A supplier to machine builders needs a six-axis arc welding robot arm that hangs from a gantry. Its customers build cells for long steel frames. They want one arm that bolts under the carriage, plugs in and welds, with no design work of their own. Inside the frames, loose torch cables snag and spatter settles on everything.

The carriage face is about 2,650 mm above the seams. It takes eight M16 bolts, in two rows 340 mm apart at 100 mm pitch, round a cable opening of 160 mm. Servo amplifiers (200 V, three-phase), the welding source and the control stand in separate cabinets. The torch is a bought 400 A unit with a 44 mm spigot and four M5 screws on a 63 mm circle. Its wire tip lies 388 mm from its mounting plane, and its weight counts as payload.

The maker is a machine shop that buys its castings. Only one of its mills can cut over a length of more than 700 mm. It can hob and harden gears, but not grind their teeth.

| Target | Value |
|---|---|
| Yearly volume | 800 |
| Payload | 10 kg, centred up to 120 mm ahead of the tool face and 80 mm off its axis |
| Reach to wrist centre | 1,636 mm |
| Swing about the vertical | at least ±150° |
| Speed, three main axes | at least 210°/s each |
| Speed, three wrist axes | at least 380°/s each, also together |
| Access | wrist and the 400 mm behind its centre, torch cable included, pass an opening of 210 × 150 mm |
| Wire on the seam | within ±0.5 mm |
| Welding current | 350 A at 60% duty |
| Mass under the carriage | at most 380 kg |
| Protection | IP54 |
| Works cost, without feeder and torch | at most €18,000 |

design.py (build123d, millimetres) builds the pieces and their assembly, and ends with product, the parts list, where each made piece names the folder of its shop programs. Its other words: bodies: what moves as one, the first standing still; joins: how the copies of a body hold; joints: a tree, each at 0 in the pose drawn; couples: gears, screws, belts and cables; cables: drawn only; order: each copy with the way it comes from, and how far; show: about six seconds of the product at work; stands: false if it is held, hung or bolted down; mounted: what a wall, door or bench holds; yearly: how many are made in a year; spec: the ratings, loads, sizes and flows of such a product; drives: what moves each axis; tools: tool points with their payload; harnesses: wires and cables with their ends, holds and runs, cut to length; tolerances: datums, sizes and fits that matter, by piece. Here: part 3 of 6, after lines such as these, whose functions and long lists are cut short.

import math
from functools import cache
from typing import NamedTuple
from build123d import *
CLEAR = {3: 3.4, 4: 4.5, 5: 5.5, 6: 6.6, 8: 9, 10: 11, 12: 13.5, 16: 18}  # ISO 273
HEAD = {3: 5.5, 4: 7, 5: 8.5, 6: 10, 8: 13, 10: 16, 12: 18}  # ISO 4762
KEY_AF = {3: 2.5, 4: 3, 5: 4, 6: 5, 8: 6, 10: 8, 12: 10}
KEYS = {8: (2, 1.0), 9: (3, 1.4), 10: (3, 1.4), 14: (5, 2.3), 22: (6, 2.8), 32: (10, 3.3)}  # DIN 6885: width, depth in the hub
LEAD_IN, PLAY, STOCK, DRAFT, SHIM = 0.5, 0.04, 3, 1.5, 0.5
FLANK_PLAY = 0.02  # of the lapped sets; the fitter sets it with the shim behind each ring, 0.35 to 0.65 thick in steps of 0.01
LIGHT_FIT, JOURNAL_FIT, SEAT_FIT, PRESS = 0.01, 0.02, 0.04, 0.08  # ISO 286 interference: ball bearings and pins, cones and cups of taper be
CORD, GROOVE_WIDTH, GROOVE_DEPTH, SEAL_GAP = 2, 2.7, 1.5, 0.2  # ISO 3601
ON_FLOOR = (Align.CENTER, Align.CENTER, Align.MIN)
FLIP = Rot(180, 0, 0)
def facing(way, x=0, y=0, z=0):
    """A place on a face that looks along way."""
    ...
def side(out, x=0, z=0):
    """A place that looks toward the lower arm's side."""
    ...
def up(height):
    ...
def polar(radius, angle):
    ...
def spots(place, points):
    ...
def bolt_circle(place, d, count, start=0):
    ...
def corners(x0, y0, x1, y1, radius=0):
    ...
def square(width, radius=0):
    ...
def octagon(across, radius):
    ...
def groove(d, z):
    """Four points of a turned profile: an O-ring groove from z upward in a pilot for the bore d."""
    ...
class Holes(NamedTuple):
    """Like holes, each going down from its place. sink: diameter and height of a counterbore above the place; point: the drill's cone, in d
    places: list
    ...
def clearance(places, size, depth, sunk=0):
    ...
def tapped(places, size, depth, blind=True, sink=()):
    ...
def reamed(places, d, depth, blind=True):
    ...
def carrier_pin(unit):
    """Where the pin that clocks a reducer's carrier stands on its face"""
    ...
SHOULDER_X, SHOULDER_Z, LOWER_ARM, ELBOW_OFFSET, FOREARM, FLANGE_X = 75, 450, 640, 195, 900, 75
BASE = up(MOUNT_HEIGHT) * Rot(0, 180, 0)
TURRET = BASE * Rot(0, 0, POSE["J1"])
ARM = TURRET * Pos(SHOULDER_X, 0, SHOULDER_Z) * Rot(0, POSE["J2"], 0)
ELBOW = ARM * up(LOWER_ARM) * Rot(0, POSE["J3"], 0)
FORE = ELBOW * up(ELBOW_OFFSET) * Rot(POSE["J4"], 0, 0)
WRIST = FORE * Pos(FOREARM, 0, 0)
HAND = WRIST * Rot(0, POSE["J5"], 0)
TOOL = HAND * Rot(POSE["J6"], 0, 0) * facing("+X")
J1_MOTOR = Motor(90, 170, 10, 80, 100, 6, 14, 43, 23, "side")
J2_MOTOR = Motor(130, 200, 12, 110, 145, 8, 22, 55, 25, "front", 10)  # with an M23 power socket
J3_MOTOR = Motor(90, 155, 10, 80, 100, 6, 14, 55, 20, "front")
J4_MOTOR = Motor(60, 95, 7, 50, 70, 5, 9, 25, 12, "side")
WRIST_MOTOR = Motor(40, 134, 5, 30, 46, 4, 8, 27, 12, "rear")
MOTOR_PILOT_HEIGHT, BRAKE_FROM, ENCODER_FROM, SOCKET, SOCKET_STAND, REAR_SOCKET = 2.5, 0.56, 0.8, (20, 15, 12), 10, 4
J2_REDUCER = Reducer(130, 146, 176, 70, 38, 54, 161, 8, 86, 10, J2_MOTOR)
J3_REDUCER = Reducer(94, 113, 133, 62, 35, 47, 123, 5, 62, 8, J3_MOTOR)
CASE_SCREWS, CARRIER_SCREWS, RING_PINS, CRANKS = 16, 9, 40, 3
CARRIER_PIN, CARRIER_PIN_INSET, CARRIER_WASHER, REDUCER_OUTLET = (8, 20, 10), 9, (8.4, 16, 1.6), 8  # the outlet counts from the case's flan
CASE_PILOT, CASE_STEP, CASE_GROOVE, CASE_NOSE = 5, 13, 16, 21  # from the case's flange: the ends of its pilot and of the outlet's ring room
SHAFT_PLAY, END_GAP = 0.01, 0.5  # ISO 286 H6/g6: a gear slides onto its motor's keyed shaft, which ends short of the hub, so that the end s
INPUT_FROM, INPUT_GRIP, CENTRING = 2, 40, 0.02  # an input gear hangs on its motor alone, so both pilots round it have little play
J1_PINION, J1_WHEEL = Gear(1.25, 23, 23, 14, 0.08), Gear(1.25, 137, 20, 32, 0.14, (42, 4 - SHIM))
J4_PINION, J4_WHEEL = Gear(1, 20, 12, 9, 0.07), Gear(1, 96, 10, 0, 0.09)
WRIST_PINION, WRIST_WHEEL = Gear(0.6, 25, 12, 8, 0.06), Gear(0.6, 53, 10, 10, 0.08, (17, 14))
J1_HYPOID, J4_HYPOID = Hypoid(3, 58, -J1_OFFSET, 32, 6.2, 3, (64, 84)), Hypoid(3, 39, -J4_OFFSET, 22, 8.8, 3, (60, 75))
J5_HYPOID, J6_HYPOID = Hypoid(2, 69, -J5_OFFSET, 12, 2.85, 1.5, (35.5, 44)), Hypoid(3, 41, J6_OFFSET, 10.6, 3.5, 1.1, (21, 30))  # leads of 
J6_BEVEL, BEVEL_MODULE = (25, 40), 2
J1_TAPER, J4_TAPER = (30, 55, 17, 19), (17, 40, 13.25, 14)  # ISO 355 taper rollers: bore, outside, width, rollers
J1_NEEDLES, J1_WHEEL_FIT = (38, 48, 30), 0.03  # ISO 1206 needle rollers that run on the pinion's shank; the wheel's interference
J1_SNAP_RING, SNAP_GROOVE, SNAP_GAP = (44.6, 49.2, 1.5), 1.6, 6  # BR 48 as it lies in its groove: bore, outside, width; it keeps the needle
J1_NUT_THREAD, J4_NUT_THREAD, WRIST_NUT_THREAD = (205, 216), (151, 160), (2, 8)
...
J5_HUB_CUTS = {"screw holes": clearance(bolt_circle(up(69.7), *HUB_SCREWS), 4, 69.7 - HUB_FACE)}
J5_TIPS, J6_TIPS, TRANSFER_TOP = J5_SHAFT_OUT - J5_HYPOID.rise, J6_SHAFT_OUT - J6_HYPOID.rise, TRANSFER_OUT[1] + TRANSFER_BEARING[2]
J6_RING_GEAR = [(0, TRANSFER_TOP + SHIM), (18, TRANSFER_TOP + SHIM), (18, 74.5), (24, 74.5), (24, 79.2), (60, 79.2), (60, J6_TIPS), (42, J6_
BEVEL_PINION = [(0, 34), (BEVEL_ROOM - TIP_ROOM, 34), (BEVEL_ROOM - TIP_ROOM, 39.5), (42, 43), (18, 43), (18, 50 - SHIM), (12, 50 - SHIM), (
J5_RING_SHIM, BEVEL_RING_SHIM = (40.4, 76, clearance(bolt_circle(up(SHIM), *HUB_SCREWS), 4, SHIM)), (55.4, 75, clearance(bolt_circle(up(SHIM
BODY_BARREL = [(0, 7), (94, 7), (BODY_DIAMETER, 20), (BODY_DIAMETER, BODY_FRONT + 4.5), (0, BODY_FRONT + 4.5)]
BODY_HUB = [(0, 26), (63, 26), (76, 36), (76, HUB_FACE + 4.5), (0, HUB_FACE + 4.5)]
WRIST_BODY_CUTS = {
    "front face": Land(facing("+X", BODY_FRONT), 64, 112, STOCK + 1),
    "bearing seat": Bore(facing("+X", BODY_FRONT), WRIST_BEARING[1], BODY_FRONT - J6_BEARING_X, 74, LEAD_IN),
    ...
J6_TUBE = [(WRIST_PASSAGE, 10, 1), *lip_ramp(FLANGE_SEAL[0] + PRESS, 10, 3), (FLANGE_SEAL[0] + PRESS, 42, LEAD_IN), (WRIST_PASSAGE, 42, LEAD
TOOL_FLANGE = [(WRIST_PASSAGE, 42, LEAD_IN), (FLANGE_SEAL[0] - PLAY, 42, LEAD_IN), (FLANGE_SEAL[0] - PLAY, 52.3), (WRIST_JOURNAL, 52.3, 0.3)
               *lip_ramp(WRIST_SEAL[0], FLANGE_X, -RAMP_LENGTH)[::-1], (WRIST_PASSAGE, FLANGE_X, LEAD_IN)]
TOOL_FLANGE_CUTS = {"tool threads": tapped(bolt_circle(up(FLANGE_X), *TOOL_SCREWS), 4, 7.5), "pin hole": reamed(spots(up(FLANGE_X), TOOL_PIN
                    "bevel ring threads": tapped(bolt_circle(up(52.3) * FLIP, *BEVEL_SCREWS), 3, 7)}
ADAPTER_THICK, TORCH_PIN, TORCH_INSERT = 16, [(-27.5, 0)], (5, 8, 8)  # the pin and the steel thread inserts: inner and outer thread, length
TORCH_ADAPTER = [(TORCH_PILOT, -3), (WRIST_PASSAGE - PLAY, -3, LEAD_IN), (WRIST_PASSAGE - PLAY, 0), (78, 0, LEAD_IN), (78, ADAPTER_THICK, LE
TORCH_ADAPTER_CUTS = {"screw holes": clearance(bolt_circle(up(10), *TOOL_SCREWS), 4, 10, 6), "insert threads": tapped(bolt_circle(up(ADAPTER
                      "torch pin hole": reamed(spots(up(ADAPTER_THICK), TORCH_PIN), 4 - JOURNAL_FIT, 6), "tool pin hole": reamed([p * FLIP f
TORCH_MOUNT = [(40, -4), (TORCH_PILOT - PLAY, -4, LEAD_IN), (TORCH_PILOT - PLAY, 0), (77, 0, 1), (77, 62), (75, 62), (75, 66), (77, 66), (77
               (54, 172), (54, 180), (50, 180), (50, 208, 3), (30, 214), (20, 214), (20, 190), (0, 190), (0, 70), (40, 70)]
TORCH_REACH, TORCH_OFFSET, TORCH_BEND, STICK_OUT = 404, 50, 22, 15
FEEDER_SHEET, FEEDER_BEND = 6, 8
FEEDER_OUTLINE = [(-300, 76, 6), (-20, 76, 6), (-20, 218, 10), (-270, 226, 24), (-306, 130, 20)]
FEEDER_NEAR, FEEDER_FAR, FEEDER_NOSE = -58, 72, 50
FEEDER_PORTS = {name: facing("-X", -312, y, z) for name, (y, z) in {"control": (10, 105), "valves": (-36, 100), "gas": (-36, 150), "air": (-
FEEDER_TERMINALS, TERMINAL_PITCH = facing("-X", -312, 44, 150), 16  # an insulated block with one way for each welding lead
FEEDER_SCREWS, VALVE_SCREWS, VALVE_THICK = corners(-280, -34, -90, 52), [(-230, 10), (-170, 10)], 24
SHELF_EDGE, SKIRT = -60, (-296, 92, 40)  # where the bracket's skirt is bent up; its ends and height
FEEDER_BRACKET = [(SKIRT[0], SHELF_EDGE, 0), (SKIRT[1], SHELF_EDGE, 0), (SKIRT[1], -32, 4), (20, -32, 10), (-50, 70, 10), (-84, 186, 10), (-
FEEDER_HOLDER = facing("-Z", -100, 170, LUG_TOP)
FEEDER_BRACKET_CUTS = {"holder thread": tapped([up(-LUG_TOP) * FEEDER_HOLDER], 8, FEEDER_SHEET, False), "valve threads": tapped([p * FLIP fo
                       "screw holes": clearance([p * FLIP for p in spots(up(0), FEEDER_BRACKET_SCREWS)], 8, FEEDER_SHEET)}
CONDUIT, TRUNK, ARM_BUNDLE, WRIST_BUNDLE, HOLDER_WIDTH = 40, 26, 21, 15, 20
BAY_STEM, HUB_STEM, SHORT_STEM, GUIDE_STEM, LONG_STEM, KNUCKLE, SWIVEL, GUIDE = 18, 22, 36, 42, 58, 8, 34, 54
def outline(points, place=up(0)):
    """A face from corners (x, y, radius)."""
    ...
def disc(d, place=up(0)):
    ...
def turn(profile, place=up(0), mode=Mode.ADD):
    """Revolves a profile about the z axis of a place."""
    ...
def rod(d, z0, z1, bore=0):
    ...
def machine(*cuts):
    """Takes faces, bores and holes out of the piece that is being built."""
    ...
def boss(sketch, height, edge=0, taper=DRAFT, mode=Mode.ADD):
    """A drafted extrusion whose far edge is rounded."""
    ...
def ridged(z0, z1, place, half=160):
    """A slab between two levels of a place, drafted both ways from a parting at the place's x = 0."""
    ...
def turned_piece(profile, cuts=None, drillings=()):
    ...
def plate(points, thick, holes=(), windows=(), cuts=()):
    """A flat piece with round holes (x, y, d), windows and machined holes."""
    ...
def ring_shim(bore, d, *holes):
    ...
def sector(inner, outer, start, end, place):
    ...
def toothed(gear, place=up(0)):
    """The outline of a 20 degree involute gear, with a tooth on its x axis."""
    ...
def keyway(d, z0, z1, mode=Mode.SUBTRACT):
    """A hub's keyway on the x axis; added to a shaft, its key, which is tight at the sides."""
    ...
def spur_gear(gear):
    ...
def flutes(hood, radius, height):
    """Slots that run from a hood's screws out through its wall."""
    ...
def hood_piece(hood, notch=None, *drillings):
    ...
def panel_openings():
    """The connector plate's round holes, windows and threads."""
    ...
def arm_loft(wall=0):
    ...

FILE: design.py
@cache
def arm_body():
    with BuildPart() as body:
        arm_loft()
        for pad, d in ((J2_PAD, J2_REDUCER.flange + 1), (J3_PAD, J3_REDUCER.flange + 3)):
            height = ARM_PARTING + 2 + pad.position.Y
            boss(disc(d, pad * up(height) * FLIP), height + STOCK)
        for z, inner, outer, start, end, strike in ARM_STOPS:
            levels = ((ARM_PARTING + 2, 0, 0), (strike, 1, 1), (ARM_STOP_TIP, 1.3, 1 + ARM_STOP_SLOPE * (strike - ARM_STOP_TIP)))
            loft([sector(inner + draft, outer - draft, start + back, end - back, side(out, z=z) * FLIP) for out, draft, back in levels], ruled=True)
        for d, height, points in ((ARM_PORT + 12, 3, ARM_PORTS), (26, 11, ARM_STUDS)):
            for point in points:
                boss(disc(d, side(ARM_INNER + 6, *point) * FLIP), height + 6, taper=5)
        for place in ARM_BRACKETS:
            boss(outline(corners(-13, -24, 13, 24, 10), place * up(-14)), 14 + STOCK, taper=6)
        boss(outline(corners(-30, -9, 30, 9, 6), GATE_PAD * up(-8)), 10, taper=6)
    return body.part


def arm_prints():
    """The four openings through which the core is held."""
    openings = [(J2_REDUCER.neck - 2 * STOCK, side(150)), (J3_REDUCER.neck - 2 * STOCK, side(138, z=LOWER_ARM)), *((ARM_PORT - 6, side(140, *point)) for point in ARM_PORTS)]
    return [turn([(0, 0), (d, 0), (d - 3, -60), (0, -60)], place, Mode.PRIVATE) for d, place in openings]


@cache
def arm_room():
    with BuildPart() as room:
        arm_loft(ARM_WALL)
        extrude(disc(190, J2_PAD), 28, mode=Mode.SUBTRACT)
        extrude(disc(72, side(164, z=LOWER_ARM)), 40, mode=Mode.SUBTRACT)
        for place in ARM_BRACKETS:
            extrude(outline(corners(-11, -22, 11, 22, 10), place), -20, mode=Mode.SUBTRACT)
        add(arm_prints())
    return room.part


def make_lower_arm():
    with BuildPart() as arm:
        add(arm_body())
        add(arm_room(), mode=Mode.SUBTRACT)
        machine(*ARM_CUTS.values())
        machine(*ARM_DRILLINGS)
    return arm.part


def make_hose_bracket():
    return plate(BRACKET_OUTLINE, BRACKET_THICK, [(x, y, CLEAR[6]) for x, y in BRACKET_SCREWS], cuts=BRACKET_CUTS.values())

# ================================================================ elbow
@cache
def elbow_body():
    with BuildPart() as body:
        loft([outline(points, Location(Plane.YZ.offset(x))) for points, x in ((DRUM_OUTLINE, ELBOW_REAR - 10), (DRUM_OUTLINE, NOSE_FROM), (DRUM_NOSE, ELBOW_FRONT + 6))], ruled=True)
        add(ridged(ELBOW_REAR - 5, ELBOW_FRONT + 5.5, facing("+X") * Rot(0, 0, 90)), mode=Mode.INTERSECT)
        boss(outline(BRIDGE_OUTLINE, side(0)), LUG_FACE, 4, taper=1.2)
        boss(outline(BRIDGE_OUTLINE, side(0)), -RIB_FACE, 4, taper=1.2)
        boss(outline(BRIDGE_POCKET, side(LUG_FACE)), -12, 3, taper=5, mode=Mode.SUBTRACT)
        boss(outline(corners(-8, -8, 40, 8, 7), BRIDGE_LUG * Rot(0, 0, 35) * up(-12)), 12, 2, taper=5)
        boss(disc(28, side(LUG_FACE - 1, *J3_PORT)), 5, 1.5, taper=10)
        (x0, z0, low), (x1, z1, high) = DRUM_RIB
        rib, length = side(high, x1, z1) * Rot(0, 0, math.degrees(math.atan2(z0 - z1, x0 - x1))), math.hypot(x0 - x1, z0 - z1)
        slope = math.atan2(high - low, length)
        crest = outline(corners(-10, -8, length / math.cos(slope), 8, 7), rib * Rot(0, math.degrees(slope), 0))
        loft([outline(corners(-13, -12, length + 3, 12, 10), rib * up(low - high - 6)), crest], ruled=True)
    return body.part


@cache
def elbow_room():
    with BuildPart() as room:
        turn([(0, 70), (J4_CHAMBER, 70), (J4_CHAMBER, J4_SHOULDER[1], -4), J4_SHOULDER, (J4_SHOULDER[0], 275), (0, 275)], J4_AXIS)
        extrude(outline(corners(-95, -95, 87, 94), side(J3_MOTOR_SEAT - STOCK)), -80)
        extrude(outline(BRIDGE_WINDOW, side(J3_MOTOR_SEAT - STOCK)), -54)
    return room.part


def make_elbow_housing():
    with BuildPart() as elbow:
        add(elbow_body())
        add(elbow_room(), mode=Mode.SUBTRACT)
        machine(*ELBOW_CUTS.values())
        machine(*ELBOW_DRILLINGS)
    return elbow.part


def make_j3_stop_pin():
    return turned_piece(J3_STOP_PIN)


def make_j3_motor_cover():
    return hood_piece(J3_HOOD, J3_HOOD_NOTCH)


@cache
def input_body():
    with BuildPart() as body:
        boss(outline(INPUT_OUTLINE, up(J4_FACE - STOCK)), J4_MOTOR_SEAT - J4_FACE + 2 * STOCK, 2)
        loft([outline(corners(-55, -57, 55, 44, 34), up(J4_MOTOR_SEAT)), outline(square(58, 28), up(J4_BOSS_TOP + STOCK))], ruled=True)
    return body.part


def make_j4_input_housing():
    with BuildPart() as housing:
        add(input_body())
        machine(*INPUT_CUTS.values())
    return housing.part


def make_j4_bearing_cap():
    return turned_piece(J4_CAP)


def make_j4_retainer():
    return turned_piece(J4_RETAINER, J4_RETAINER_CUTS)


def make_j4_wear_ring():
    return turned_piece(J4_WEAR_RING)


def make_j4_rear_cover():
    return turned_piece(J4_REAR_COVER, J4_REAR_COVER_CUTS, [J4_DRAIN])


def make_j4_cable_tube():
    return turned_piece(J4_TUBE)


def make_j4_ring_shim():
    return ring_shim(*J4_RING_SHIM)


def make_j4_motor_pinion():
    return spur_gear(J4_PINION)


def make_feeder_bracket():
    outer = FEEDER_BEND + FEEDER_SHEET
    with BuildPart() as bracket:
        add(plate(FEEDER_BRACKET, FEEDER_SHEET, [(x, y, CLEAR[6]) for x, y, _ in FEEDER_SCREWS]))
        skirt = [(SHELF_EDGE + 1, 0, 0), (SHELF_EDGE - outer, 0, outer), (SHELF_EDGE - outer, SKIRT[2], 0), (SHELF_EDGE - FEEDER_BEND, SKIRT[2], 0),
                 (SHELF_EDGE - FEEDER_BEND, FEEDER_SHEET, FEEDER_BEND), (SHELF_EDGE + 1, FEEDER_SHEET, 0)]
        extrude(outline(skirt, Location(Plane.YZ.offset(SKIRT[0]))), SKIRT[1] - SKIRT[0])
        machine(*FEEDER_BRACKET_CUTS.values())
    return bracket.part


# ================================================================ forearm
def bay_section(x, half, inner, outer, radius=1):
    ridge = half * math.tan(math.radians(DRAFT))
    return outline([(-half, -outer, radius), (0, -outer - ridge, 0), (half, -outer, radius), (half, -inner, 12), (0, ridge - inner, 0), (-half, -inner, 12)], facing("+X", x))


@cache
def forearm_body():
    raw, along = SEAM + STOCK, facing("+X")
    with BuildPart() as body:
        add(turn(FOREARM_TUBE, along, Mode.PRIVATE) & ridged(SPIGOT_END - 5, FOREARM_END, along))
        for lean in (DRAFT, -DRAFT):
            split(bisect_by=Plane(SCARF * Rot(0, lean, 0)), keep=Keep.BOTTOM)
        sections = [bay_section(BAY_FROM - 2, BAY_HALF - 10, 7, raw - 10), bay_section(BAY_FROM + 8, BAY_HALF, 2, raw), bay_section(TUBE_END - 10, BAY_HALF, 2, raw),
                    bay_section(TUBE_END + 5, BAY_HALF, 18, raw), bay_section(END_WALL, END_HALF + 1, 22, raw), bay_section(FOREARM_END + 5, END_HALF + 1, 22, raw)]
        add(loft(sections, ruled=True, mode=Mode.PRIVATE) & ridged(BAY_FROM - 1, FOREARM_END + 4, along))
        add(extrude(bay_section(END_WALL - 5, END_HALF, 40, 113, 16), 22, mode=Mode.PRIVATE) & ridged(END_WALL - STOCK, FOREARM_END + 4, along))
    return body.part


@cache
def forearm_room():
    with BuildPart() as room:
        turn(FOREARM_BORE, facing("+X"))
        extrude(outline([(400, -60, 0), (700, -60, 0), (700, 7 - BAY_FLOOR, 0), (464, 7 - BAY_FLOOR, 20)]), 70, both=True, mode=Mode.SUBTRACT)
        bay = extrude(outline(BAY_OUTLINE, side(BAY_FLOOR)), SEAM + 2 * STOCK - BAY_FLOOR, mode=Mode.PRIVATE)
        add(bay - [extrude(side(BAY_FLOOR) * flute, SEAM, mode=Mode.PRIVATE) for flute in flutes(BAY_HOOD, 6, 0)])
        extrude(disc(22, BAY_HOLDER * up(2)), -4, mode=Mode.SUBTRACT)
    return room.part


def make_forearm():
    with BuildPart() as forearm:
        add(forearm_body())
        add(forearm_room(), mode=Mode.SUBTRACT)
        machine(*FOREARM_CUTS.values(), *FOREARM_DRILLINGS)
    return forearm.part


def make_forearm_cover():
    return hood_piece(BAY_HOOD)


# ================================================================ wrist
@cache
def wrist_housing_body():
    head, root = octagon(WRIST_ACROSS, 22), WRIST_ROOT - 4
    plan = [*head[5:], *head[:3], (-44, 44, 30), (root, 48, 0), (root, -48, 0), (-44, -44, 30)]
    with BuildPart() as body:
        boss(outline(plan, side(WRIST_PARTING)), WRIST_OUTER - WRIST_PARTING)
        chamfer(body.edges().group_by(Axis.Y)[0].filter_by(lambda e: e.center().X > WRIST_ROOT), 4)
        boss(outline(plan, side(WRIST_PARTING)), WRIST_INNER - STOCK - WRIST_PARTING)
        loft([outline([(root + 0.5, -47.5, 1), (-66, -43, 8), (-66, 43, 8), (root + 0.5, 47.5, 1)], side(WRIST_INNER)),
              outline([(root + 1.5, -46.5, 1), (-112, -45.2, 6), (-112, 45.2, 6), (root + 1.5, 46.5, 1)], side(ROOT_INNER))], ruled=True)
    return body.part


def wrist_housing_room():
    return extrude(disc(76, side(40)), 90, mode=Mode.PRIVATE)


def make_wrist_housing():
    with BuildPart() as housing:
        add(wrist_housing_body())
        add(wrist_housing_room(), mode=Mode.SUBTRACT)
        machine(*WRIST_HOUSING_CUTS.values())
        machine(*WRIST_HOUSING_DRILLINGS)
    return housing.part


@cache
def wrist_body_body():
    with BuildPart() as body:
        for profile, place in ((BODY_BARREL, facing("+X")), (BODY_HUB, side(0) * Rot(0, 0, 90))):
            add(turn(profile, place, Mode.PRIVATE) & ridged(profile[0][1] + 1, profile[-1][1] - 1, place))
    return body.part


def wrist_body_room():
    return turn([(0, -15), (50, -15), (50, 20), (76, 20), (76, 90), (0, 90)], facing("+X"), Mode.PRIVATE)


def make_wrist_body():
    with BuildPart() as body:
        add(wrist_body_body())
        add(wrist_body_room(), mode=Mode.SUBTRACT)
        machine(*WRIST_BODY_CUTS.values(), *WRIST_BODY_DRILLINGS)
    return body.part


def make_wrist_motor_plate():
    return plate(ROOT_OUTLINE, PLATE_THICK, cuts=MOTOR_PLATE_CUTS.values())


def make_wrist_cover():
    with BuildPart() as cover:
        extrude(outline(WRIST_COVER_OUTLINE), WRIST_COVER_THICK)
        chamfer(cover.edges().group_by(Axis.Z)[-1], WRIST_COVER_EDGE)
        machine(*WRIST_COVER_CUTS.values())
    return cover.part


def make_wrist_retainer():
    return turned_piece(WRIST_RETAINER, WRIST_RETAINER_CUTS)


def make_wrist_motor_pinion():
    return spur_gear(WRIST_PINION)


def make_wrist_wheel():
    return spur_gear(WRIST_WHEEL)


def make_bearing_spacer():
    return turned_piece(SPACER)


def make_outer_spacer():
    return turned_piece(OUTER_SPACER)


def make_transfer_spacer():
    return turned_piece(TRANSFER_SPACER)


def make_j5_hub():
    return turned_piece(J5_HUB, J5_HUB_CUTS)


def make_j5_ring_shim():
    return ring_shim(*J5_RING_SHIM)


def make_bevel_ring_shim():
    return ring_shim(*BEVEL_RING_SHIM)


def make_j6_cable_tube():
    return turned_piece(J6_TUBE)


def make_tool_flange():
    return turned_piece(TOOL_FLANGE, TOOL_FLANGE_CUTS)


def make_torch_adapter():
    return turned_piece(TORCH_ADAPTER, TORCH_ADAPTER_CUTS)


# ================================================================ bought parts
@cache
def cap_screw(size, length):
    with BuildPart() as screw:
        turn([(0, -length), (size, -length, min(0.12 * size, 0.6)), (size, 0), (HEAD[size], 0), (HEAD[size], size, size / 10), (0, size)])
        extrude(hexagon(KEY_AF[size], up(size)), -0.55 * size, mode=Mode.SUBTRACT)
    return screw.part


def hexagon(across, place=up(0)):
    return outline([(*polar(across / math.sqrt(3), 60 * k), 0) for k in range(6)], place)


def make_foot_bolt():
    with BuildPart() as bolt:
        extrude(hexagon(24), 10)
        turn([(0, -50), (16, -50, 0.6), (16, 0), (0, 0)])
    return bolt.part


def make_grease_plug():
    with BuildPart() as plug:
        turn([(0, -8), (PLUG, -8, 0.6), (PLUG, 0), (14, 0), (14, 3, LEAD_IN), (0, 3)])
        extrude(hexagon(5, up(3)), -5, mode=Mode.SUBTRACT)
    return plug.part


def set_screw(size, length):
    with BuildPart() as plug:
        turn([(0, -length), (size, -length, 0.6), (size, 0, 0.6), (0, 0)])
        extrude(hexagon(size / 2), -3, mode=Mode.SUBTRACT)
    return plug.part


def make_thread_insert():
    inner, outer, length = TORCH_INSERT
    return turned_piece([(inner, -length), (outer, -length, 0.6), (outer, 0), (inner, 0)])


def make_stop_pad():
    with BuildPart() as pad:
        Box(*J1_STOP_PAD, align=ON_FLOOR)
    return pad.part


def make_eye_bolt():
    with BuildPart() as eye:
        turn([(0, -17), (10, -17, 0.6), (10, 0), (25, 0), (25, 4), (12, 9), (0, 9)])
        with Locations(facing("+X", z=23)):
            Torus(17.5, 5)
    return eye.part


def make_core_plug():
    return turned_piece([(ARM_PORT - 3, 0), (ARM_PORT + PRESS, 0), (ARM_PORT + PRESS, 9, 1), (0, 9), (0, 7.5), (ARM_PORT - 3, 7.5)])


def make_blanking_plug():
    d, length = BLANKING_PLUG + PRESS, 5.5
    return turned_piece([(0, 0), (d - 3, 0), (d - 3, -length), (d, -length, LEAD_IN), (d, 0), (13, 0), (13, 1.5, LEAD_IN), (0, 1.5)])


def dowel(d, length):
    return turned_piece([(0, 0), (d, 0, d / 10), (d, length, d / 10), (0, length)])


def diamond_pin(d, length, shank):
    """A locating pin whose head is relieved along x, toward the round dowel that it pairs with."""
    with BuildPart() as pin:
        extrude(disc(2 * d), shank)
        extrude(outline([(0.42 * d, 0, 0), (0, 0.75 * d, 0), (-0.42 * d, 0, 0), (0, -0.75 * d, 0)]), length)
        turn([(0, 0), (d + LIGHT_FIT, 0, 0.4), (d + LIGHT_FIT, shank), (d - PLAY, shank), (d - PLAY, length, 0.4), (0, length)], mode=Mode.INTERSECT)
    return pin.part


def washer(bore, d, thick):
    return turned_piece(rod(d, 0, thick, bore))


def lock_washer(bore, d, thick):
    with BuildPart() as toothed_washer:
        add(washer(bore, d, thick))
        with PolarLocations(d / 2, 8):
            Box(2.4, 1.6, thick, align=ON_FLOOR, mode=Mode.SUBTRACT)
    return toothed_washer.part


def make_j1_snap_ring():
    bore, d, width = J1_SNAP_RING
    with BuildPart() as ring:
        extrude(disc(d) - disc(bore), width)
        extrude(outline(corners(0, -SNAP_GAP / 2, d, SNAP_GAP / 2)), width, mode=Mode.SUBTRACT)
    return ring.part


def o_ring(bore):
    with BuildPart() as ring:
        Torus((bore + CORD) / 2, CORD / 2)
    return ring.part


def lock_nut(thread, d, thick):
    with BuildPart() as nut:
        turn([(thread, 0), (d, 0, 1.5), (d, thick), (thread, thick)])
        with PolarLocations(d / 2, 4):
            Box(4, 4.5, thick, align=ON_FLOOR, mode=Mode.SUBTRACT)
    return nut.part


def lip_seal(shaft, seat, width):
    """The air side lies on z = 0."""
    shape = [(1, 0), (1, 1), (0.74, 1), (0.72, 0.3), (0.4, 0.3), (0.4, 0.95), (0.25, 0.95), (0, 0.72), (0.2, 0.28), (0.22, 0)]
    return turned_piece([(shaft + (seat - shaft) * a, width * b) for a, b in shape])


def crossed_rollers(bore, outside, width, outer_cuts=None, inner_cuts=None):
    """Outer and inner ring; the rollers are one ridge on the inner ring"""
    pitch, half, middle = (bore + outside) / 2, 0.26 * width, width / 2
    track = lambda gap: [(pitch + gap, width), (pitch + gap, middle + half), (pitch + 2 * half + gap, middle), (pitch + gap, middle - half), (pitch + gap, 0)]
    return (turned_piece([(outside, 0, 0.4), (outside, width, 0.4), *track(PLAY)], outer_cuts), turned_piece([(bore, 0, 0.4), (bore, width, 0.4), *track(-PLAY)], inner_cuts))


def taper_rollers(bore, outside, width, count):
    """The outer ring, and the inner ring with its rollers."""
    small, large, cup, roller = outside - 10, outside - 3.5, 0.8 * width, 0.2 * (outside - bore)
    lean = Pos(small / 2 - PLAY / 2, 0) * Rot(0, math.degrees(math.atan2((large - small) / 2, cup)), 0) * Pos(-roller / 2, 0)
    with BuildPart() as inner:
        turn([(bore, 1), (small - 1.8 * roller, 1), (large - 1.9 * roller, cup), (large - roller, cup), (large - roller, width), (bore, width, LEAD_IN)])
        add([turn(rod(roller, 1.5, cup - 0.5), Rot(0, 0, 360 * k / count) * lean, Mode.PRIVATE) for k in range(count)])
    return turned_piece([(small, 0), (outside, 0, LEAD_IN), (outside, cup), (large, cup)]), inner.part


def needle_rollers(shaft, outside, width):
    """A ring with its ribs; the needles are one band"""
    return turned_piece([(shaft + 2, 0), (outside, 0, 0.4), (outside, width, 0.4), (shaft + 2, width), (shaft + 2, width - 3), (shaft + PLAY, width - 3, 0.4), (shaft + PLAY, 3, 0.4), (shaft + 2, 3)])


def angular_bearing(bore, outside, width):
    """Outer and inner ring."""
    track = lambda gap: [((bore + outside) / 2 + rise + gap, share * width) for rise, share in ((2, 1), (2, 0.7), (0, 0.3), (0, 0))]
    return turned_piece([(outside, 0, 0.3), (outside, width, 0.3), *track(PLAY / 2)]), turned_piece([(bore, 0, 0.3), (bore, width, 0.3), *track(-PLAY / 2)])


def make_ring_nut():
    with BuildPart() as nut:
        turn([(PINION_WAY, 0), (RING_NUT, 0, LEAD_IN), (RING_NUT, RING_NUT_THREAD, LEAD_IN), (25.5, RING_NUT_THREAD), (25.5, RING_NUT_LENGTH), (PINION_WAY, RING_NUT_LENGTH)])
        with PolarLocations(10, 4):
            Box(5, 3, 2.5, align=ON_FLOOR, mode=Mode.SUBTRACT)
    return nut.part


def motor_sockets(motor):
    """The mouths of the power socket and the encoder socket."""
    half, length = motor.frame / 2, motor.length
    return {"side": [facing("+X", half + SOCKET[2], 0, -f * length) * Rot(0, 0, 90) for f in (0.68, 0.89)],
            "front": [Pos(half + SOCKET_STAND + extra / 2, y - extra / 2, -f * length) * Rot(0, 0, 90) for y, f, extra in ((-11, 0.72, motor.power_extra), (11, 0.84, 0))],
            "rear": [facing("-Z", 0, y, -length - REAR_SOCKET) for y in (-8, 8)]}[motor.sockets]


def servo_motor(motor):
    """Stator with its flange, rotor, brake and encoder."""
    half, length = motor.frame / 2, motor.length
    flat = math.sqrt(2) * (motor.circle / 2 - HEAD[motor.screw] / 2 - 0.8) - half
    section = [(half, -flat, 2), (half, flat, 2), (flat, half, 2), (-flat, half, 2), (-half, flat, 2), (-half, -flat, 2), (-flat, -half, 2), (flat, -half, 2)]
    journal, magnets, brake_z, encoder_z = motor.shaft + 3, (-0.5 * length, -0.12 * length), -BRAKE_FROM * length, -ENCODER_FROM * length
    power, signal = motor_sockets(motor)

    def socket(place, extra=0):
        along = (SOCKET[0] + extra) / 2
        across = (SOCKET_STAND + 1 if motor.sockets == "front" else SOCKET[1] / 2) + extra / 2
        extrude(outline(corners(-along, -across, along, across, 1), place), -REAR_SOCKET if motor.sockets == "rear" else -SOCKET[2])

    with BuildPart() as stator:
        extrude(outline(square(motor.frame)), -motor.flange)
        extrude(disc(motor.circle + 2.3 * motor.screw), -motor.flange, mode=Mode.INTERSECT)
        extrude(outline(section, up(-motor.flange)), brake_z + motor.flange)
        turn([(0, 0), (motor.pilot, 0), (motor.pilot, MOTOR_PILOT_HEIGHT, LEAD_IN), (0, MOTOR_PILOT_HEIGHT)])
        turn(rod(journal + PLAY, brake_z, MOTOR_PILOT_HEIGHT), mode=Mode.SUBTRACT)
        turn(rod(0.56 * motor.frame + 1, magnets[0] - PLAY, magnets[1] + PLAY), mode=Mode.SUBTRACT)
        machine(clearance(bolt_circle(up(0), motor.circle, 4, 45), motor.screw, motor.flange))
    with BuildPart() as rotor:
        turn(rod(journal, encoder_z, motor.reach - motor.seat))
        turn(rod(motor.shaft, -0.9 * length, 0))
        turn([(0, 0), (motor.shaft - SHAFT_PLAY, 0), (motor.shaft - SHAFT_PLAY, motor.tip, LEAD_IN), (0, motor.tip)])
        turn(rod(0.56 * motor.frame, *magnets))
        turn(rod(0.6 * motor.frame, brake_z - 5, brake_z - 2))
        turn(rod(0.5 * motor.frame, -0.9 * length, -0.9 * length + 1))
        keyway(motor.shaft, motor.reach - motor.seat + 1, motor.tip - 1, Mode.ADD)
        machine(shaft_end(motor.shaft, up(motor.tip)))
    with BuildPart() as brake:
        extrude(outline(section, up(brake_z)), encoder_z - brake_z)
        turn(rod(journal + 1, encoder_z, brake_z), mode=Mode.SUBTRACT)
        turn(rod(0.6 * motor.frame + 2, brake_z - 5.2, brake_z - 1.8), mode=Mode.SUBTRACT)
        if motor.sockets != "rear":
            socket(power, motor.power_extra)
    with BuildPart() as encoder:
        extrude(outline(section, up(encoder_z)), -length - encoder_z)
        chamfer(encoder.edges().group_by(Axis.Z)[0], 1.5)
        turn(rod(0.7 * motor.frame, 4 - length, encoder_z), mode=Mode.SUBTRACT)
        for place in (power, signal)[motor.sockets != "rear":]:
            socket(place)
    return stator.part, rotor.part, brake.part, encoder.part


def shaft_end(d, place):
    """The DIN 332 centre thread that takes a gear's end screw."""
    return tapped([place], 4, 8) if d < 14 else tapped([place], 6, 12)

def cycloidal_reducer(unit):
    """Case with its ring of pins, carrier, lobed disc, crank with its planet wheel, and input gear. The carrier's face lies on z = 0."""
    size, length, bore = unit.case, unit.length, unit.motor.shaft
    pilot, nose, dome = unit.flange_to + CASE_PILOT, unit.flange_to + CASE_NOSE, unit.input_end + 7.5
    race, pin, crank, throw = 0.86 * size, 0.034 * size, 0.11 * size, 0.44 * size
    front, rear, back, lid = (f * length for f in (0.36, 0.68, 0.82, 0.95))
    sun, hub = 0.12 * size, bore + 10
    ridge = lambda z, gap: [(race + gap, z - 3), (race + 6 + gap, z), (race + gap, z + 3)]
    cranks, posts = bolt_circle(up(0), throw, CRANKS), bolt_circle(up(0), 0.52 * size, CRANKS, 60)
    with BuildPart() as case:
        turn([(race, 9), (size, 9, 1), (size, unit.flange_from), (unit.flange, unit.flange_from, LEAD_IN), (unit.flange, unit.flange_to), (size, unit.flange_to), (size, pilot, LEAD_IN),
              (unit.neck - SEAL_GAP, pilot), *groove(unit.neck, unit.flange_to + CASE_GROOVE), (unit.neck - SEAL_GAP, nose, LEAD_IN),
              (sun + 10, nose), (sun + 10, dome + 3, 1), (0, dome + 3), (0, dome), (sun + 3, dome), (sun + 3, lid), (race, lid),
              *ridge((rear + back) / 2, 0)[::-1], *ridge(front - 6, 0)[::-1]])
        add([turn(rod(pin, front + 0.5, rear - 0.5), p, Mode.PRIVATE) for p in bolt_circle(up(0), race, RING_PINS, 2)])
        machine(clearance(bolt_circle(up(unit.flange_to), unit.case_circle, CASE_SCREWS), unit.case_screw, unit.flange_to - unit.flange_from))
        machine(Holes([Rot(0, 0, 90 * k) * facing("+X", size / 2, 0, unit.flange_to + REDUCER_OUTLET) for k in range(4)], 5, (size - race) / 2))
    with BuildPart() as carrier:
        turn([(hub + 2, 0), (unit.carrier, 0, LEAD_IN), (unit.carrier, 8), (race - PLAY, 8), *ridge(front - 6, -PLAY), (race - PLAY, front), (hub + 2, front)])
        add([turn(rod(0.16 * size, front, rear), p, Mode.PRIVATE) for p in posts])
        turn([(sun + 2, rear), (race - PLAY, rear), *ridge((rear + back) / 2, -PLAY), (race - PLAY, back), (sun + 2, back)])
        add([turn(rod(crank, front - 3, back), p, Mode.PRIVATE) for p in cranks], mode=Mode.SUBTRACT)
        machine(carrier_threads(unit), reamed([carrier_pin(unit) * FLIP], CARRIER_PIN[0], CARRIER_PIN[1] - CARRIER_PIN[2] + 0.5))
        machine(Holes(bolt_circle(up(back), 2 * sun, CRANKS, 60), 0.6 * sun, back - rear))
    with BuildPart() as lobed:
        tip, step = (race - pin) / 2 - 0.2, 360 / (RING_PINS - 1)
        wave = [polar(tip - 0.2 * pin * (1 + (0, -1, 0, 1)[k % 4]), k * step / 4) for k in range(4 * RING_PINS - 3)]
        extrude(Face(Wire([Edge.make_three_point_arc(*wave[k:k + 3]) for k in range(0, len(wave) - 1, 2)])), (rear - front) / 2 - 0.3, dir=(0, 0, 1))
        for d, places in ((crank, cranks), (0.16 * size + 3, posts), (hub + 3, [up(0)])):
            add([turn(rod(d, 0, length), p, Mode.PRIVATE) for p in places], mode=Mode.SUBTRACT)
    planet = turned_piece([(0, front - 3), (crank, front - 3), (crank, back), (throw - sun - 0.4, back), (throw - sun - 0.4, lid - 1), (0, lid - 1)])
    with BuildPart() as shaft:
        turn([(bore, INPUT_FROM, 0.3), (hub, INPUT_FROM), (hub, front + 8, 1), (sun, front + 8), (sun, unit.input_end, LEAD_IN), (CLEAR[6], unit.input_end), (CLEAR[6], front + 4), (bore, front + 4)])
        keyway(bore, INPUT_FROM, front + 4)
    return case.part, carrier.part, [up(z) * lobed.part for z in (front, (front + rear) / 2 + 0.3)], [p * planet for p in cranks], shaft.part


def carrier_threads(unit):
    return tapped([p * FLIP for p in bolt_circle(up(0), unit.carrier_circle, CARRIER_SCREWS)], unit.carrier_screw, 1.65 * unit.carrier_screw)


def bevel_gear(profile, teeth, mate, phase, *cuts):
    """A gear of a lapped bevel set, with 20 degree teeth that taper to the origin and a space at the angle phase; their lengthwise curve is left off"""
    cone, heel = math.atan2(teeth, mate), Vector(teeth, 0, mate) * BEVEL_MODULE / 2
    back, pitch = Plane(heel, (mate, 0, -teeth), heel), heel.X / math.cos(cone)
    base = pitch * math.cos(math.radians(20))
    involute = lambda r: math.tan(math.acos(min(base / r, 1))) - math.acos(min(base / r, 1))
    half = lambda r: ((math.pi * BEVEL_MODULE + FLANK_PLAY) / 4 / pitch + involute(r) - involute(pitch)) / math.cos(cone)
    flank = lambda way: [back.from_local_coords((h, 0, 0)).rotate(Axis.Z, way * math.degrees(half(pitch + h))) for h in (BEVEL_MODULE * (0.3 * k - 1.2) for k in range(9))]
    tip, ends = back.from_local_coords((BEVEL_MODULE, 0, 0)), []
    for share in (0.7, 1.15):
        rising, falling = ([p * share * heel.dot(heel) / p.dot(heel) for p in flank(way)] for way in (-1, 1))
        ends.append(Face(Wire([Edge.make_spline(rising), Edge.make_line(rising[-1], falling[-1]), Edge.make_spline(falling[::-1]), Edge.make_line(falling[0], rising[0])])))
    with BuildPart() as gear:
        turn(profile)
        turn([(tip.X, tip.Z / 2), (4 * tip.X, tip.Z / 2), (4 * tip.X, 2 * tip.Z)], mode=Mode.SUBTRACT)
        space = loft(ends, ruled=True, mode=Mode.PRIVATE)
        add([Rot(0, 0, phase + 360 * k / teeth) * space for k in range(teeth)], mode=Mode.SUBTRACT)
        machine(*cuts)
    return gear.part


def swept(gears, radius, rise):
    """The two points between which a pinion's tooth sweeps a circle of its ring, so far from its axis, as both turn together."""
    reach, edges = math.sqrt(max(gears.d ** 2 / 4 - rise ** 2, 0)), []
    for across in (reach * k / 20 for k in range(-20, 21)):
        angle = math.asin((abs(gears.offset) + across) / radius)
        middle = radius * math.cos(angle) / gears.pitch + (gears.teeth * angle - gears.starts * math.atan2(across, rise)) / math.tau
        edges += [middle + s * (gears.half_tooth(math.hypot(across, rise)) + FLANK_PLAY / 2 / gears.pitch) for s in (-1, 1)]
    return [Vector(*polar(radius, math.copysign(360, gears.offset) * edge / gears.teeth), -rise) for edge in (min(edges), max(edges))]


def hypoid_ring(profile, gears, pinion, *cuts):
    """A ring whose tooth spaces are those that its pinion sweeps. pinion: its place, looking along its shank from the point nearest the ring's axis."""
    shaft, (inner, outer) = Plane(pinion), gears.radii
    face = Plane((0, 0, shaft.origin.Z), shaft.z_dir, (0, 0, shaft.origin.Z - profile[0][1]))
    phase = math.degrees(math.atan2(shaft.x_dir.dot(face.y_dir), -shaft.x_dir.dot(face.z_dir))) * gears.starts / gears.teeth
    levels = []
    for rise in (gears.d / 2 + 0.1 * gears.depth, gears.rise - 0.02):
        left, right = zip(*(swept(gears, inner - 0.3 + (outer - inner + 0.6) * k / 4, rise) for k in range(5)))
        flanks = [Edge.make_spline(list(points), parameters=list(range(5))) for points in (left, right[::-1])]
        levels.append(Face(Wire([flanks[0], Edge.make_line(left[-1], right[-1]), flanks[1], Edge.make_line(right[0], left[0])])))
    with BuildPart() as ring:
        turn(profile)
        space = loft(levels, ruled=True, mode=Mode.PRIVATE)
        add([Location(face) * Rot(0, 0, phase + 360 * k / gears.teeth) * space for k in range(gears.teeth)], mode=Mode.SUBTRACT)
        machine(*cuts)
    return ring.part


def hypoid_head(gears, z0, z1, place=up(0)):
    """A pinion's teeth, which wind round it like threads; z counts from the point nearest the ring's axis."""
    step, twist = 360 / gears.starts, math.copysign(360, gears.offset) / (gears.starts * gears.pitch)
    radii, edges = [gears.d / 2 - 1.15 * gears.depth * k / 6 for k in range(6, -1, -1)], []
    for k in range(gears.starts):
        rising, falling = ([Vector(*polar(r, step * (k + s * gears.half_tooth(r)))) for r in radii] for s in (-1, 1))
        edges += [Edge.make_spline(rising), Edge.make_three_point_arc(rising[-1], polar(radii[-1], step * k), falling[-1]), Edge.make_spline(falling[::-1]),
                  Edge.make_three_point_arc(falling[0], polar(radii[0], step * (k + 0.5)), polar(radii[0], step * (k + 1 - gears.half_tooth(radii[0]))))]
    add(place * up(z0) * Rot(0, 0, twist * z0) * Solid.extrude_linear_with_rotation(Face(Wire(edges)), (0, 0, 0), (0, 0, z1 - z0), twist * (z1 - z0)))


def make_j1_hypoid_pinion():
    seat, journal, thread = J1_WHEEL.bore + J1_WHEEL_FIT, J1_TAPER[0] + JOURNAL_FIT, J1_NUT_THREAD
    with BuildPart() as shaft:
        turn([(0, 79), (J1_NEEDLES[0], 79, 1), (J1_NEEDLES[0], J1_WHEEL_OUT - 6), (42, J1_WHEEL_OUT - 6), (42, J1_WHEEL_OUT), (seat, J1_WHEEL_OUT), (seat, 157, 0.3), (journal, 157),
              (journal, thread[0] - 1), (J1_TAPER[0], thread[0]), (J1_TAPER[0], thread[1], 1), (0, thread[1])])
        hypoid_head(J1_HYPOID, 44, 79)
        keyway(J1_WHEEL.bore, J1_WHEEL_OUT + 2, J1_WHEEL_OUT + 22, Mode.ADD)
    return shaft.part


def make_j4_hypoid_pinion():
    collar, journal, thread = J4_TAPER_OUT[0] - J4_TAPER[2] - SHIM, J4_TAPER[0] + JOURNAL_FIT, J4_NUT_THREAD
    with BuildPart() as shaft:
        turn([(0, 74), (23, 74), (23, collar), (journal, collar), (journal, thread[0] - 1), (J4_TAPER[0], thread[0]), (J4_TAPER[0], thread[1], 1), (0, thread[1])])
        extrude(toothed(J4_WHEEL, up(J4_WHEEL_OUT)), J4_WHEEL.width)
        hypoid_head(J4_HYPOID, 48, 74)
    return shaft.part


def wrist_pinion_shaft(gears, z0, z1):
    start, collar, neck, head = WRIST_NUT_THREAD[0], SHAFT_COLLAR + SHIM, gears.d + 0.2, -WRIST_ROOT - z1
    with BuildPart() as shaft:
        turn([(0, start), (SHAFT_BEARING[0], start, LEAD_IN), (SHAFT_BEARING[0], collar), (15, collar), (15, collar + 3), (neck, collar + 7), (neck, head), (0, head)])
        hypoid_head(gears, z0, z1, WRIST_MESH)
        extrude(key_outline(WRIST_WHEEL.bore, up(WHEEL_FROM + 2)), 12, mode=Mode.SUBTRACT)
    return shaft.part


def key_outline(d, place):
    width, depth = KEYS[d]
    return outline(corners(d / 2 + depth - 0.2 - width, -width / 2, d / 2 + depth - 0.2, width / 2), place)


def parallel_key(d, length):
    with BuildPart() as key:
        extrude(key_outline(d, up(0)), length)
    return key.part


def spline(size, module, teeth, place):
    """The outline of a splined shaft; its flanks are straight"""
    tip, root = size / 2 - 0.1 * module, size / 2 - 1.1 * module
    return outline([(*polar(radius, 360 * (k + share) / teeth), 0) for k in range(teeth) for radius, share in ((root, -0.38), (tip, -0.14), (tip, 0.14), (root, 0.38))], place)


def make_j6_bevel_pinion():
    hub = up(TRANSFER_TOP)
    with BuildPart() as pinion:
        add(bevel_gear(BEVEL_PINION, *J6_BEVEL, 180 / J6_BEVEL[0]))
        extrude(disc(2 * TRANSFER_SPLINE[0], hub) - spline(*TRANSFER_SPLINE, hub), 10, mode=Mode.SUBTRACT)
        machine(shaft_end(TRANSFER_BEARING[0], up(BEVEL_PINION[-1][1])))
    return pinion.part


def make_j6_hypoid_ring():
    blank = hypoid_ring(J6_RING_GEAR, J6_HYPOID, HUB.inverse() * PINION["J6"] * WRIST_MESH)
    with BuildPart() as ring:
        add(blank)
        extrude(spline(*TRANSFER_SPLINE, up(J6_RING_GEAR[0][1])), 10, mode=Mode.SUBTRACT)
    return ring.part


def knuckle(tilt):
    """Leans a holder's ring about the joint at the foot of its stem."""
    return up(KNUCKLE) * Rot(0, tilt, 0) * up(-KNUCKLE)


def hose_holder(bore, stem, stud=6, tilt=0):
    """A hinged ring on a stem; the hose runs along x."""
    with BuildPart() as holder:
        turn([(0, -stud), (8, -stud, 0.6), (8, 0), (15, 0), (15, 5), (12, 6), (12, KNUCKLE), (0, KNUCKLE)])
        turn(rod(12, KNUCKLE, stem - bore / 2 - 2), knuckle(tilt))
        if tilt:
            turn(rod(13, -7, 7), side(0, z=KNUCKLE))
        turn([(bore, -HOLDER_WIDTH / 2, 1), (bore + 11, -HOLDER_WIDTH / 2, 1), (bore + 11, HOLDER_WIDTH / 2, 1), (bore, HOLDER_WIDTH / 2, 1)], knuckle(tilt) * facing("+X", z=stem))
        extrude(outline(corners(-8, -5, 8, 5, 2), knuckle(tilt) * up(stem + bore / 2 + 2)), 9)
    return holder.part


def make_holder_post():
    across, length, stud = HOLDER_POST
    with BuildPart() as post:
        extrude(hexagon(across), length)
        turn([(0, -stud), (8, -stud, 0.6), (8, 0), (0, 0)])
        machine(POST_THREAD)
    return post.part


def make_j1_grommet():
    with BuildPart() as grommet:
        turn([(0, 0), (J1_PASSAGE + GROMMET_SQUEEZE, 0, 1.5), (J1_PASSAGE + GROMMET_SQUEEZE, GROMMET_THICK, LEAD_IN), (0, GROMMET_THICK)])
        for x, y, d in GROMMET_HOLES:
            turn([(0, 0), (d + 6, 0), (d, GROMMET_THICK / 2 - 1), (d, GROMMET_THICK / 2 + 1), (d + 6, GROMMET_THICK), (0, GROMMET_THICK)], Pos(x, y), Mode.SUBTRACT)
    return grommet.part


def make_cable_clamp():
    with BuildPart() as clamp:
        extrude(outline(corners(-CLAMP[0] / 2, -CLAMP[1] / 2, CLAMP[0] / 2, CLAMP[1] / 2, 8)), CLAMP[2])
        chamfer(clamp.edges().group_by(Axis.Z)[-1], 1.5)
        turn(rod(ARM_BUNDLE, -CLAMP[1], CLAMP[1]), facing("+Y", z=CLAMP[2] / 2), Mode.SUBTRACT)
        machine(clearance(spots(up(CLAMP[2] - 2), CLAMP_SCREWS), 5, CLAMP[2], 2))
    return clamp.part


def panel_unit(flange, screws, front, back):
    """A flanged unit of the connector plate; front and back: an outline and its height."""
    with BuildPart() as unit:
        extrude(outline(corners(-flange[0] / 2, -flange[1] / 2, flange[0] / 2, flange[1] / 2, 4)), 4)
        extrude(*front)
        extrude(back[0], -back[1])
        machine(clearance(spots(up(4), screws), 4, 4))
    return unit.part


def make_robot_socket():
    return panel_unit((93, 43), ROBOT_SOCKET_SCREWS, (outline(corners(-36.5, -21, 36.5, 21, 4)), SOCKET_FRONT), (outline(corners(-32, -17, 32, 17, 3)), SOCKET_BACK))


def make_welding_socket():
    return panel_unit((50, 50), WELD_SOCKET_SCREWS, (disc(44), SOCKET_FRONT), (disc(WELD_SOCKET_CUT - 1), SOCKET_BACK))


def make_battery_box():
    return panel_unit((92, 44), BATTERY_SCREWS, (outline(corners(-34, -19, 34, 19, 4)), 9), (outline(corners(-33, -17, 33, 17, 3)), BATTERY_DEPTH))


def make_robot_plug():
    with BuildPart() as plug:
        boss(outline(corners(-36.5, -21, 36.5, 21, 6)), PLUG_LENGTH - 20, 4, taper=1)
        extrude(hexagon(30, up(PLUG_LENGTH - 20)), 8)
        turn([(0, 0), (28, 0), (28, PLUG_LENGTH, 3), (0, PLUG_LENGTH)])
    return plug.part


def make_welding_plug():
    return turned_piece([(0, 0), (47, 0, 1), (47, 20, 1), (40, 20), (40, 46), (32, 52), (32, PLUG_LENGTH, 2), (0, PLUG_LENGTH)])


def feeder_threads():
    return tapped([p * FLIP for p in spots(up(LUG_TOP + FEEDER_SHEET), FEEDER_SCREWS)], 6, 12)


def make_wire_feeder():
    with BuildPart() as feeder:
        extrude(outline(FEEDER_OUTLINE, side(-FEEDER_FAR)), FEEDER_FAR - FEEDER_NEAR)
        fillet(feeder.edges().group_by(Axis.Y)[0] + feeder.edges().group_by(Axis.Y)[-1], 5)
        turn([(0, 0), (84, 0), (84, 12, 3), (52, 12), (52, 10), (44, 10), (44, 14, 1), (0, 14)], side(-FEEDER_NEAR, -236, 166))
        extrude(outline(corners(-262, -20, -108, 38, 6), up(LUG_TOP + FEEDER_SHEET)), 2, mode=Mode.SUBTRACT)
        extrude(outline(corners(-180, 100, -36, 208, 8), side(-FEEDER_NEAR)), 5)
        extrude(outline(corners(-130, 108, -60, 130, 3), side(5 - FEEDER_NEAR)), -2, mode=Mode.SUBTRACT)
        turn([(0, -24), (48, -24), (48, 8, 2), (38, 8), (38, FEEDER_NOSE, 2), (0, FEEDER_NOSE)], J4_AXIS)
        turn([(0, -340), (16, -340, 1), (16, -316), (24, -316), (24, -270), (0, -270)], J4_AXIS)
        extrude(outline(corners(-22, 104, 22, 164, 5), side(56)), -34)
        for x in (-140, -80):
            turn([(0, 216), (18, 216), (18, 238, 2), (0, 238)], Pos(x, -30))
        for port in FEEDER_PORTS.values():
            turn([(0, -30), (20, -30), (20, 0, 1), (0, 0)], port)
        extrude(outline(corners(-1.5 * TERMINAL_PITCH, -11, 1.5 * TERMINAL_PITCH, 11, 2), FEEDER_TERMINALS), -30)
        machine(feeder_threads())
    return feeder.part


def make_valve_block():
    with BuildPart() as block:
        extrude(outline(corners(-240, -20, -160, 40, 4), up(LUG_TOP)), -VALVE_THICK)
        for y in (-4, 24):
            turn([(0, VALVE_THICK), (24, VALVE_THICK), (24, 62, 2), (10, 62), (10, 68, 1), (0, 68)], facing("-Z", -200, y, LUG_TOP))
        machine(clearance(spots(up(LUG_TOP), VALVE_SCREWS), 6, VALVE_THICK))
    return block.part


def make_torch_mount():
    with BuildPart() as mount:
        turn(TORCH_MOUNT)
        for k in range(TORCH_SCREWS[1]):
            extrude(outline(corners(TORCH_SCREWS[0] / 2 - 5, -5, 50, 5, 4.5), Rot(0, 0, TORCH_SCREWS[2] + 90 * k) * up(8)), 180, mode=Mode.SUBTRACT)
        machine(clearance(bolt_circle(up(8), *TORCH_SCREWS), 5, 8), reamed([p * FLIP for p in spots(up(0), TORCH_PIN)], 4, 6.5))
    return mount.part


def make_torch_neck():
    with BuildPart() as neck:
        with BuildLine() as path:
            FilletPolyline((0, 0, ADAPTER_THICK + 190), NECK_KNEE.position, (WIRE_TIP * up(-80)).position, radius=70)
        sweep(disc(20, up(ADAPTER_THICK + 190)), path.line)
        turn([(0, -96), (24, -96, 1), (24, -78), (26, -78), (26, -38), (19, -STICK_OUT), (15, -STICK_OUT), (18, -36), (7, -36), (6, -STICK_OUT), (1.2, -STICK_OUT), (1.2, 0), (0, 0)], WIRE_TIP)
    return neck.part


# ================================================================ where everything sits
def aimed(place, target, gear=None):
    """The place turned so that a tooth points at the target; for a wheel, a tooth space."""
    toward = (place.inverse() * target).position
    return place * Rot(0, 0, math.degrees(math.atan2(toward.Y, toward.X)) + (180 / gear.teeth if gear else 0))


SOCKET_FRONT, SOCKET_BACK, PLUG_LENGTH, BATTERY_DEPTH = 24, 16, 66, 36
NECK_KNEE = up(TORCH_REACH - TORCH_OFFSET / math.tan(math.radians(TORCH_BEND))) * Rot(0, -TORCH_BEND, 0)
WIRE_TIP = NECK_KNEE * up(TORCH_OFFSET / math.sin(math.radians(TORCH_BEND)))
J1_UNIT, J4_UNIT, ROOT = BASE * J1_INPUT, ELBOW * J4_INPUT, WRIST * ROOT_FACE
J4_LINE, SPIGOT, J5_LINE, HUB, J6_LINE = ELBOW * J4_AXIS, FORE * facing("+X"), WRIST * side(0), HAND * side(0), HAND * facing("+X")
MOTORS = {"J1": (J1_MOTOR, BASE * J1_MOTOR_PLACE), "J2": (J2_MOTOR, TURRET * J2_MOTOR_PLACE), "J3": (J3_MOTOR, ELBOW * J3_MOTOR_PLACE), "J4": (J4_MOTOR, ELBOW * J4_MOTOR_PLACE),
          "J5": (WRIST_MOTOR, ROOT * WRIST_MOTORS[0] * up(-PLATE_THICK)), "J6": (WRIST_MOTOR, ROOT * WRIST_MOTORS[1] * up(-PLATE_THICK))}
STATOR = {axis: place for axis, (_, place) in MOTORS.items()}
PINION = {"J1": aimed(J1_UNIT, STATOR["J1"], J1_WHEEL), "J4": aimed(J4_UNIT, STATOR["J4"], J4_WHEEL),
          "J5": aimed(ROOT * SHAFTS[0], STATOR["J5"], WRIST_WHEEL), "J6": aimed(ROOT * SHAFTS[1], STATOR["J6"], WRIST_WHEEL)}
ROTOR = {axis: aimed(place, PINION[axis]) if axis in PINION else place for axis, place in STATOR.items()}
ROTOR_END = {axis: ROTOR[axis] * up(motor.reach) for axis, (motor, _) in MOTORS.items()}
WRIST_AXES = ("J5", "J6")
WHEEL_END = {axis: PINION[axis] * up(WHEEL_FROM) for axis in WRIST_AXES}
J2_CARRIER, J2_CASE = TURRET * J2_AXIS * up(J2_CARRIER_SEAT), ARM * side(J2_CARRIER_SEAT)
J3_CARRIER, J3_CASE = ELBOW * side(J3_CARRIER_SEAT), ARM * side(J3_CARRIER_SEAT, z=LOWER_ARM)
J5_RETAINER, J6_RETAINER = J5_LINE * up(WRIST_INNER) * FLIP, J6_LINE * up(BODY_FRONT)
PLATE_FACE, BOARD_PLACE = BASE * PANEL * up(PANEL_THICK), BASE * PANEL * Pos(*BOARD_AT, -BOARD_STAND) * FLIP
ROBOT_SOCKET, WELD_SOCKET, BATTERY = (PLATE_FACE * Pos(*at) for at in (ROBOT_SOCKET_AT, WELD_SOCKET_AT, BATTERY_AT))
CLAMPS = [*(ARM * p * Pos(BRACKET_CLAMP, 0, BRACKET_THICK) for p in ARM_BRACKETS), ELBOW * ELBOW_CLAMP]
SHOULDER_HOLDER, CONDUIT_GUIDE = (ARM * p * Pos(BRACKET_HOLDER, 0, BRACKET_THICK) * Rot(0, 0, 90) for p in ARM_BRACKETS)
SWIVEL_HOLDER, CONDUIT_HOLDERS = TURRET * TURRET_HOLDERS[0], [SHOULDER_HOLDER, ELBOW * FEEDER_HOLDER]
FRONT_HOLDER, COLUMN = ELBOW * ELBOW_HOLDER * Rot(0, 0, 90), BASE * up(-FLANGE_THICK) * Rot(0, 180, 0)
FRONT_WEB, REAR_WEB = (COLUMN * Rot(0, 0, angle) * side(WEB_X - COLUMN_PLATE) for angle in (-90, 90))
CABLE_HOLDERS = [TURRET * TURRET_HOLDERS[1], *(p * FLIP * Rot(0, 0, 90) for p in spots(REAR_WEB, COLUMN_HOLDERS))]
SMALL_WASHERS = {"J4 rotor": ROTOR_END["J4"], "J5 rotor": ROTOR_END["J5"], "J6 rotor": ROTOR_END["J6"]}
TRANSFER_END, REAR_COVER = HUB * up(J6_RING_GEAR[-1][1]), J4_LINE * up(ELBOW_REAR) * FLIP
GREASE_PLUGS = [*(J1_UNIT * p for p in GEAR_COVER_CUTS["grease ports"].places), *(ELBOW * p for p in ELBOW_PLUGS)]
PORTS = {"J1 drain": ("base", BASE * J1_DRAIN), "J1 seal drain": ("base", BASE * up(DRUM_TOP) * J1_SEAL_DRAIN), "J2 inlet": ("turret", TURRET * J2_INLET),
         "J2 outlet": ("lower arm", ARM * J2_OUTLET), "J3 outlet": ("lower arm", ARM * J3_OUTLET), "J4 drain": ("elbow", REAR_COVER * J4_DRAIN.places[0]),
         "wrist inlet": ("forearm", WRIST * WRIST_PORTS.places[0]), "wrist drain": ("forearm", WRIST * WRIST_PORTS.places[1]),
         "J5 spur outlet": ("forearm", WRIST * SPUR_OUTLETS[0]), "J6 spur outlet": ("forearm", WRIST * SPUR_OUTLETS[1]), "bevel outlet": ("wrist", HAND * BEVEL_OUTLET.places[0])}  # the body and the mouth of each flush plug
BUFFERS, ADAPTER = [TURRET * J2_STOP_PLACE * up(J2_STOP_HEIGHT) * FLIP, ELBOW * J3_STOP_PLACE * up(J3_STOP_HEIGHT) * FLIP], TOOL * up(FLANGE_X)
BONDS = [*(p * FLIP for p in spots(BASE * PANEL, PLATE_BONDS)), BASE * BASE_BOND]
POST_TOPS = [BASE * p * up(HOLDER_POST[1]) for p in BASE_HOLDERS]


def over(frame, holes, grip=0):
    """Where the heads of screws sit, a grip above these holes."""
    return [frame * place * up(grip) for place in holes.places]


def motor_screws(*axes):
    return [p for motor, place in map(MOTORS.get, axes) for p in bolt_circle(place * up(-motor.flange) * FLIP, motor.circle, 4, 45)]


BLANKING_PLUGS = [*over(TURRET * J2_HOOD_PLACE, J2_HOOD_PORT), *over(BASE, FLANGE_CLAMPING_HOLES)]
# All screws and plugs go in with medium thread lock, which also seals those that reach a gear room
# Threads in aluminium are tightened to 1.3, 3, 6, 10, 25 and 85 N m for M3, M4, M5, M6, M8 and M12; the carriers' screws to 37 and 73 N m.
# Gear rooms, foot, hatch and connector plate take flange sealant, and foils set the retainers' clamp; neither is drawn
SCREWS = {  # ISO 4762, class 12.9: size, length, the body that carries them, their places
    "J1 bearing screw": (8, 35, "base", over(BASE, BASE_CUTS["bearing threads"], 16)),

    "J1 seal ring screw": (5, 16, "base", over(BASE * up(DRUM_TOP), J1_SEAL_RING_CUTS["screw holes"])),
    "J1 stop screw": (12, 40, "base", over(BASE, BASE_CUTS["stop threads"], J1_STOP_GRIP)),
    "J1 seal carrier screw": (5, 12, "base", over(BASE * up(J1_FLOOR), J1_SEAL_CARRIER_CUTS["screw holes"])),
    "J1 motor screw": (6, 25, "base", motor_screws("J1")),
    "J1 cover screw": (6, 50, "base", over(J1_UNIT, GEAR_COVER_CUTS["screw holes"])),
    "Hatch screw": (6, 20, "base", over(BASE, BASE_CUTS["hatch threads"], HOOD_FOOT)),
    "Connector plate screw": (5, 12, "base", over(BASE, BASE_CUTS["panel threads"], PANEL_THICK)),
    "Socket screw": (4, 8, "base", over(BASE * PANEL, panel_openings()[2][0], 4)),
    "Board screw": (3, 12, "base", spots(BOARD_PLACE * up(BOARD[2]), BOARD_SCREWS)),
    "Earth screw": (6, 10, "base", [BASE * EARTH_PLACE * up(EARTH_WASHER[2])]),
    "Bonding screw": (5, 6, "base", [p * up(BOND_WASHER[2]) for p in BONDS[:2]]),
    "Base bonding screw": (5, 10, "base", [BONDS[2] * up(BOND_WASHER[2])]),
    "J1 pinion screw": (6, 12, "J1 rotor", [ROTOR_END["J1"] * up(1.6)]),
    "J1 gear screw": (5, 30, "turret", [p * FLIP for p in bolt_circle(TURRET * up(J1_RING_GEAR[-1][1]), *J1_GEAR_SCREWS)]),
    "Turret screw": (8, 55, "turret", over(TURRET, TURRET_CUTS["J1 threads"], 40)),
    "J2 carrier screw": (10, 30, "turret", over(TURRET, TURRET_CUTS["reducer screw holes"])),
    "J2 motor screw": (8, 25, "turret", motor_screws("J2")),
    "J2 input screw": (6, INPUT_GRIP + 10, "J2 rotor", [J2_CARRIER * up(J2_REDUCER.input_end)]),
    "J2 cover screw": (6, 20, "turret", over(TURRET, TURRET_CUTS["cover threads"], HOOD_FOOT)),
    "J2 case screw": (8, 35, "lower arm", over(ARM, ARM_CUTS["J2 threads"], J2_REDUCER.flange_to - J2_REDUCER.flange_from)),
    "J3 case screw": (5, 25, "lower arm", over(ARM, ARM_CUTS["J3 threads"], J3_REDUCER.flange_to - J3_REDUCER.flange_from)),
    "Hose bracket screw": (6, 16, "lower arm", over(ARM, ARM_CUTS["bracket threads"], BRACKET_THICK)),
    "Arm clamp screw": (5, 35, "lower arm", [p for clamp in CLAMPS[:2] for p in spots(clamp * up(CLAMP[2] - 2), CLAMP_SCREWS)]),
    "Elbow clamp screw": (5, 40, "elbow", spots(CLAMPS[2] * up(CLAMP[2] - 2), CLAMP_SCREWS)),
    "J3 carrier screw": (8, 30, "elbow", over(ELBOW, ELBOW_CUTS["reducer screw holes"], CARRIER_WASHER[2])),
    "J3 motor screw": (6, 20, "elbow", motor_screws("J3")),
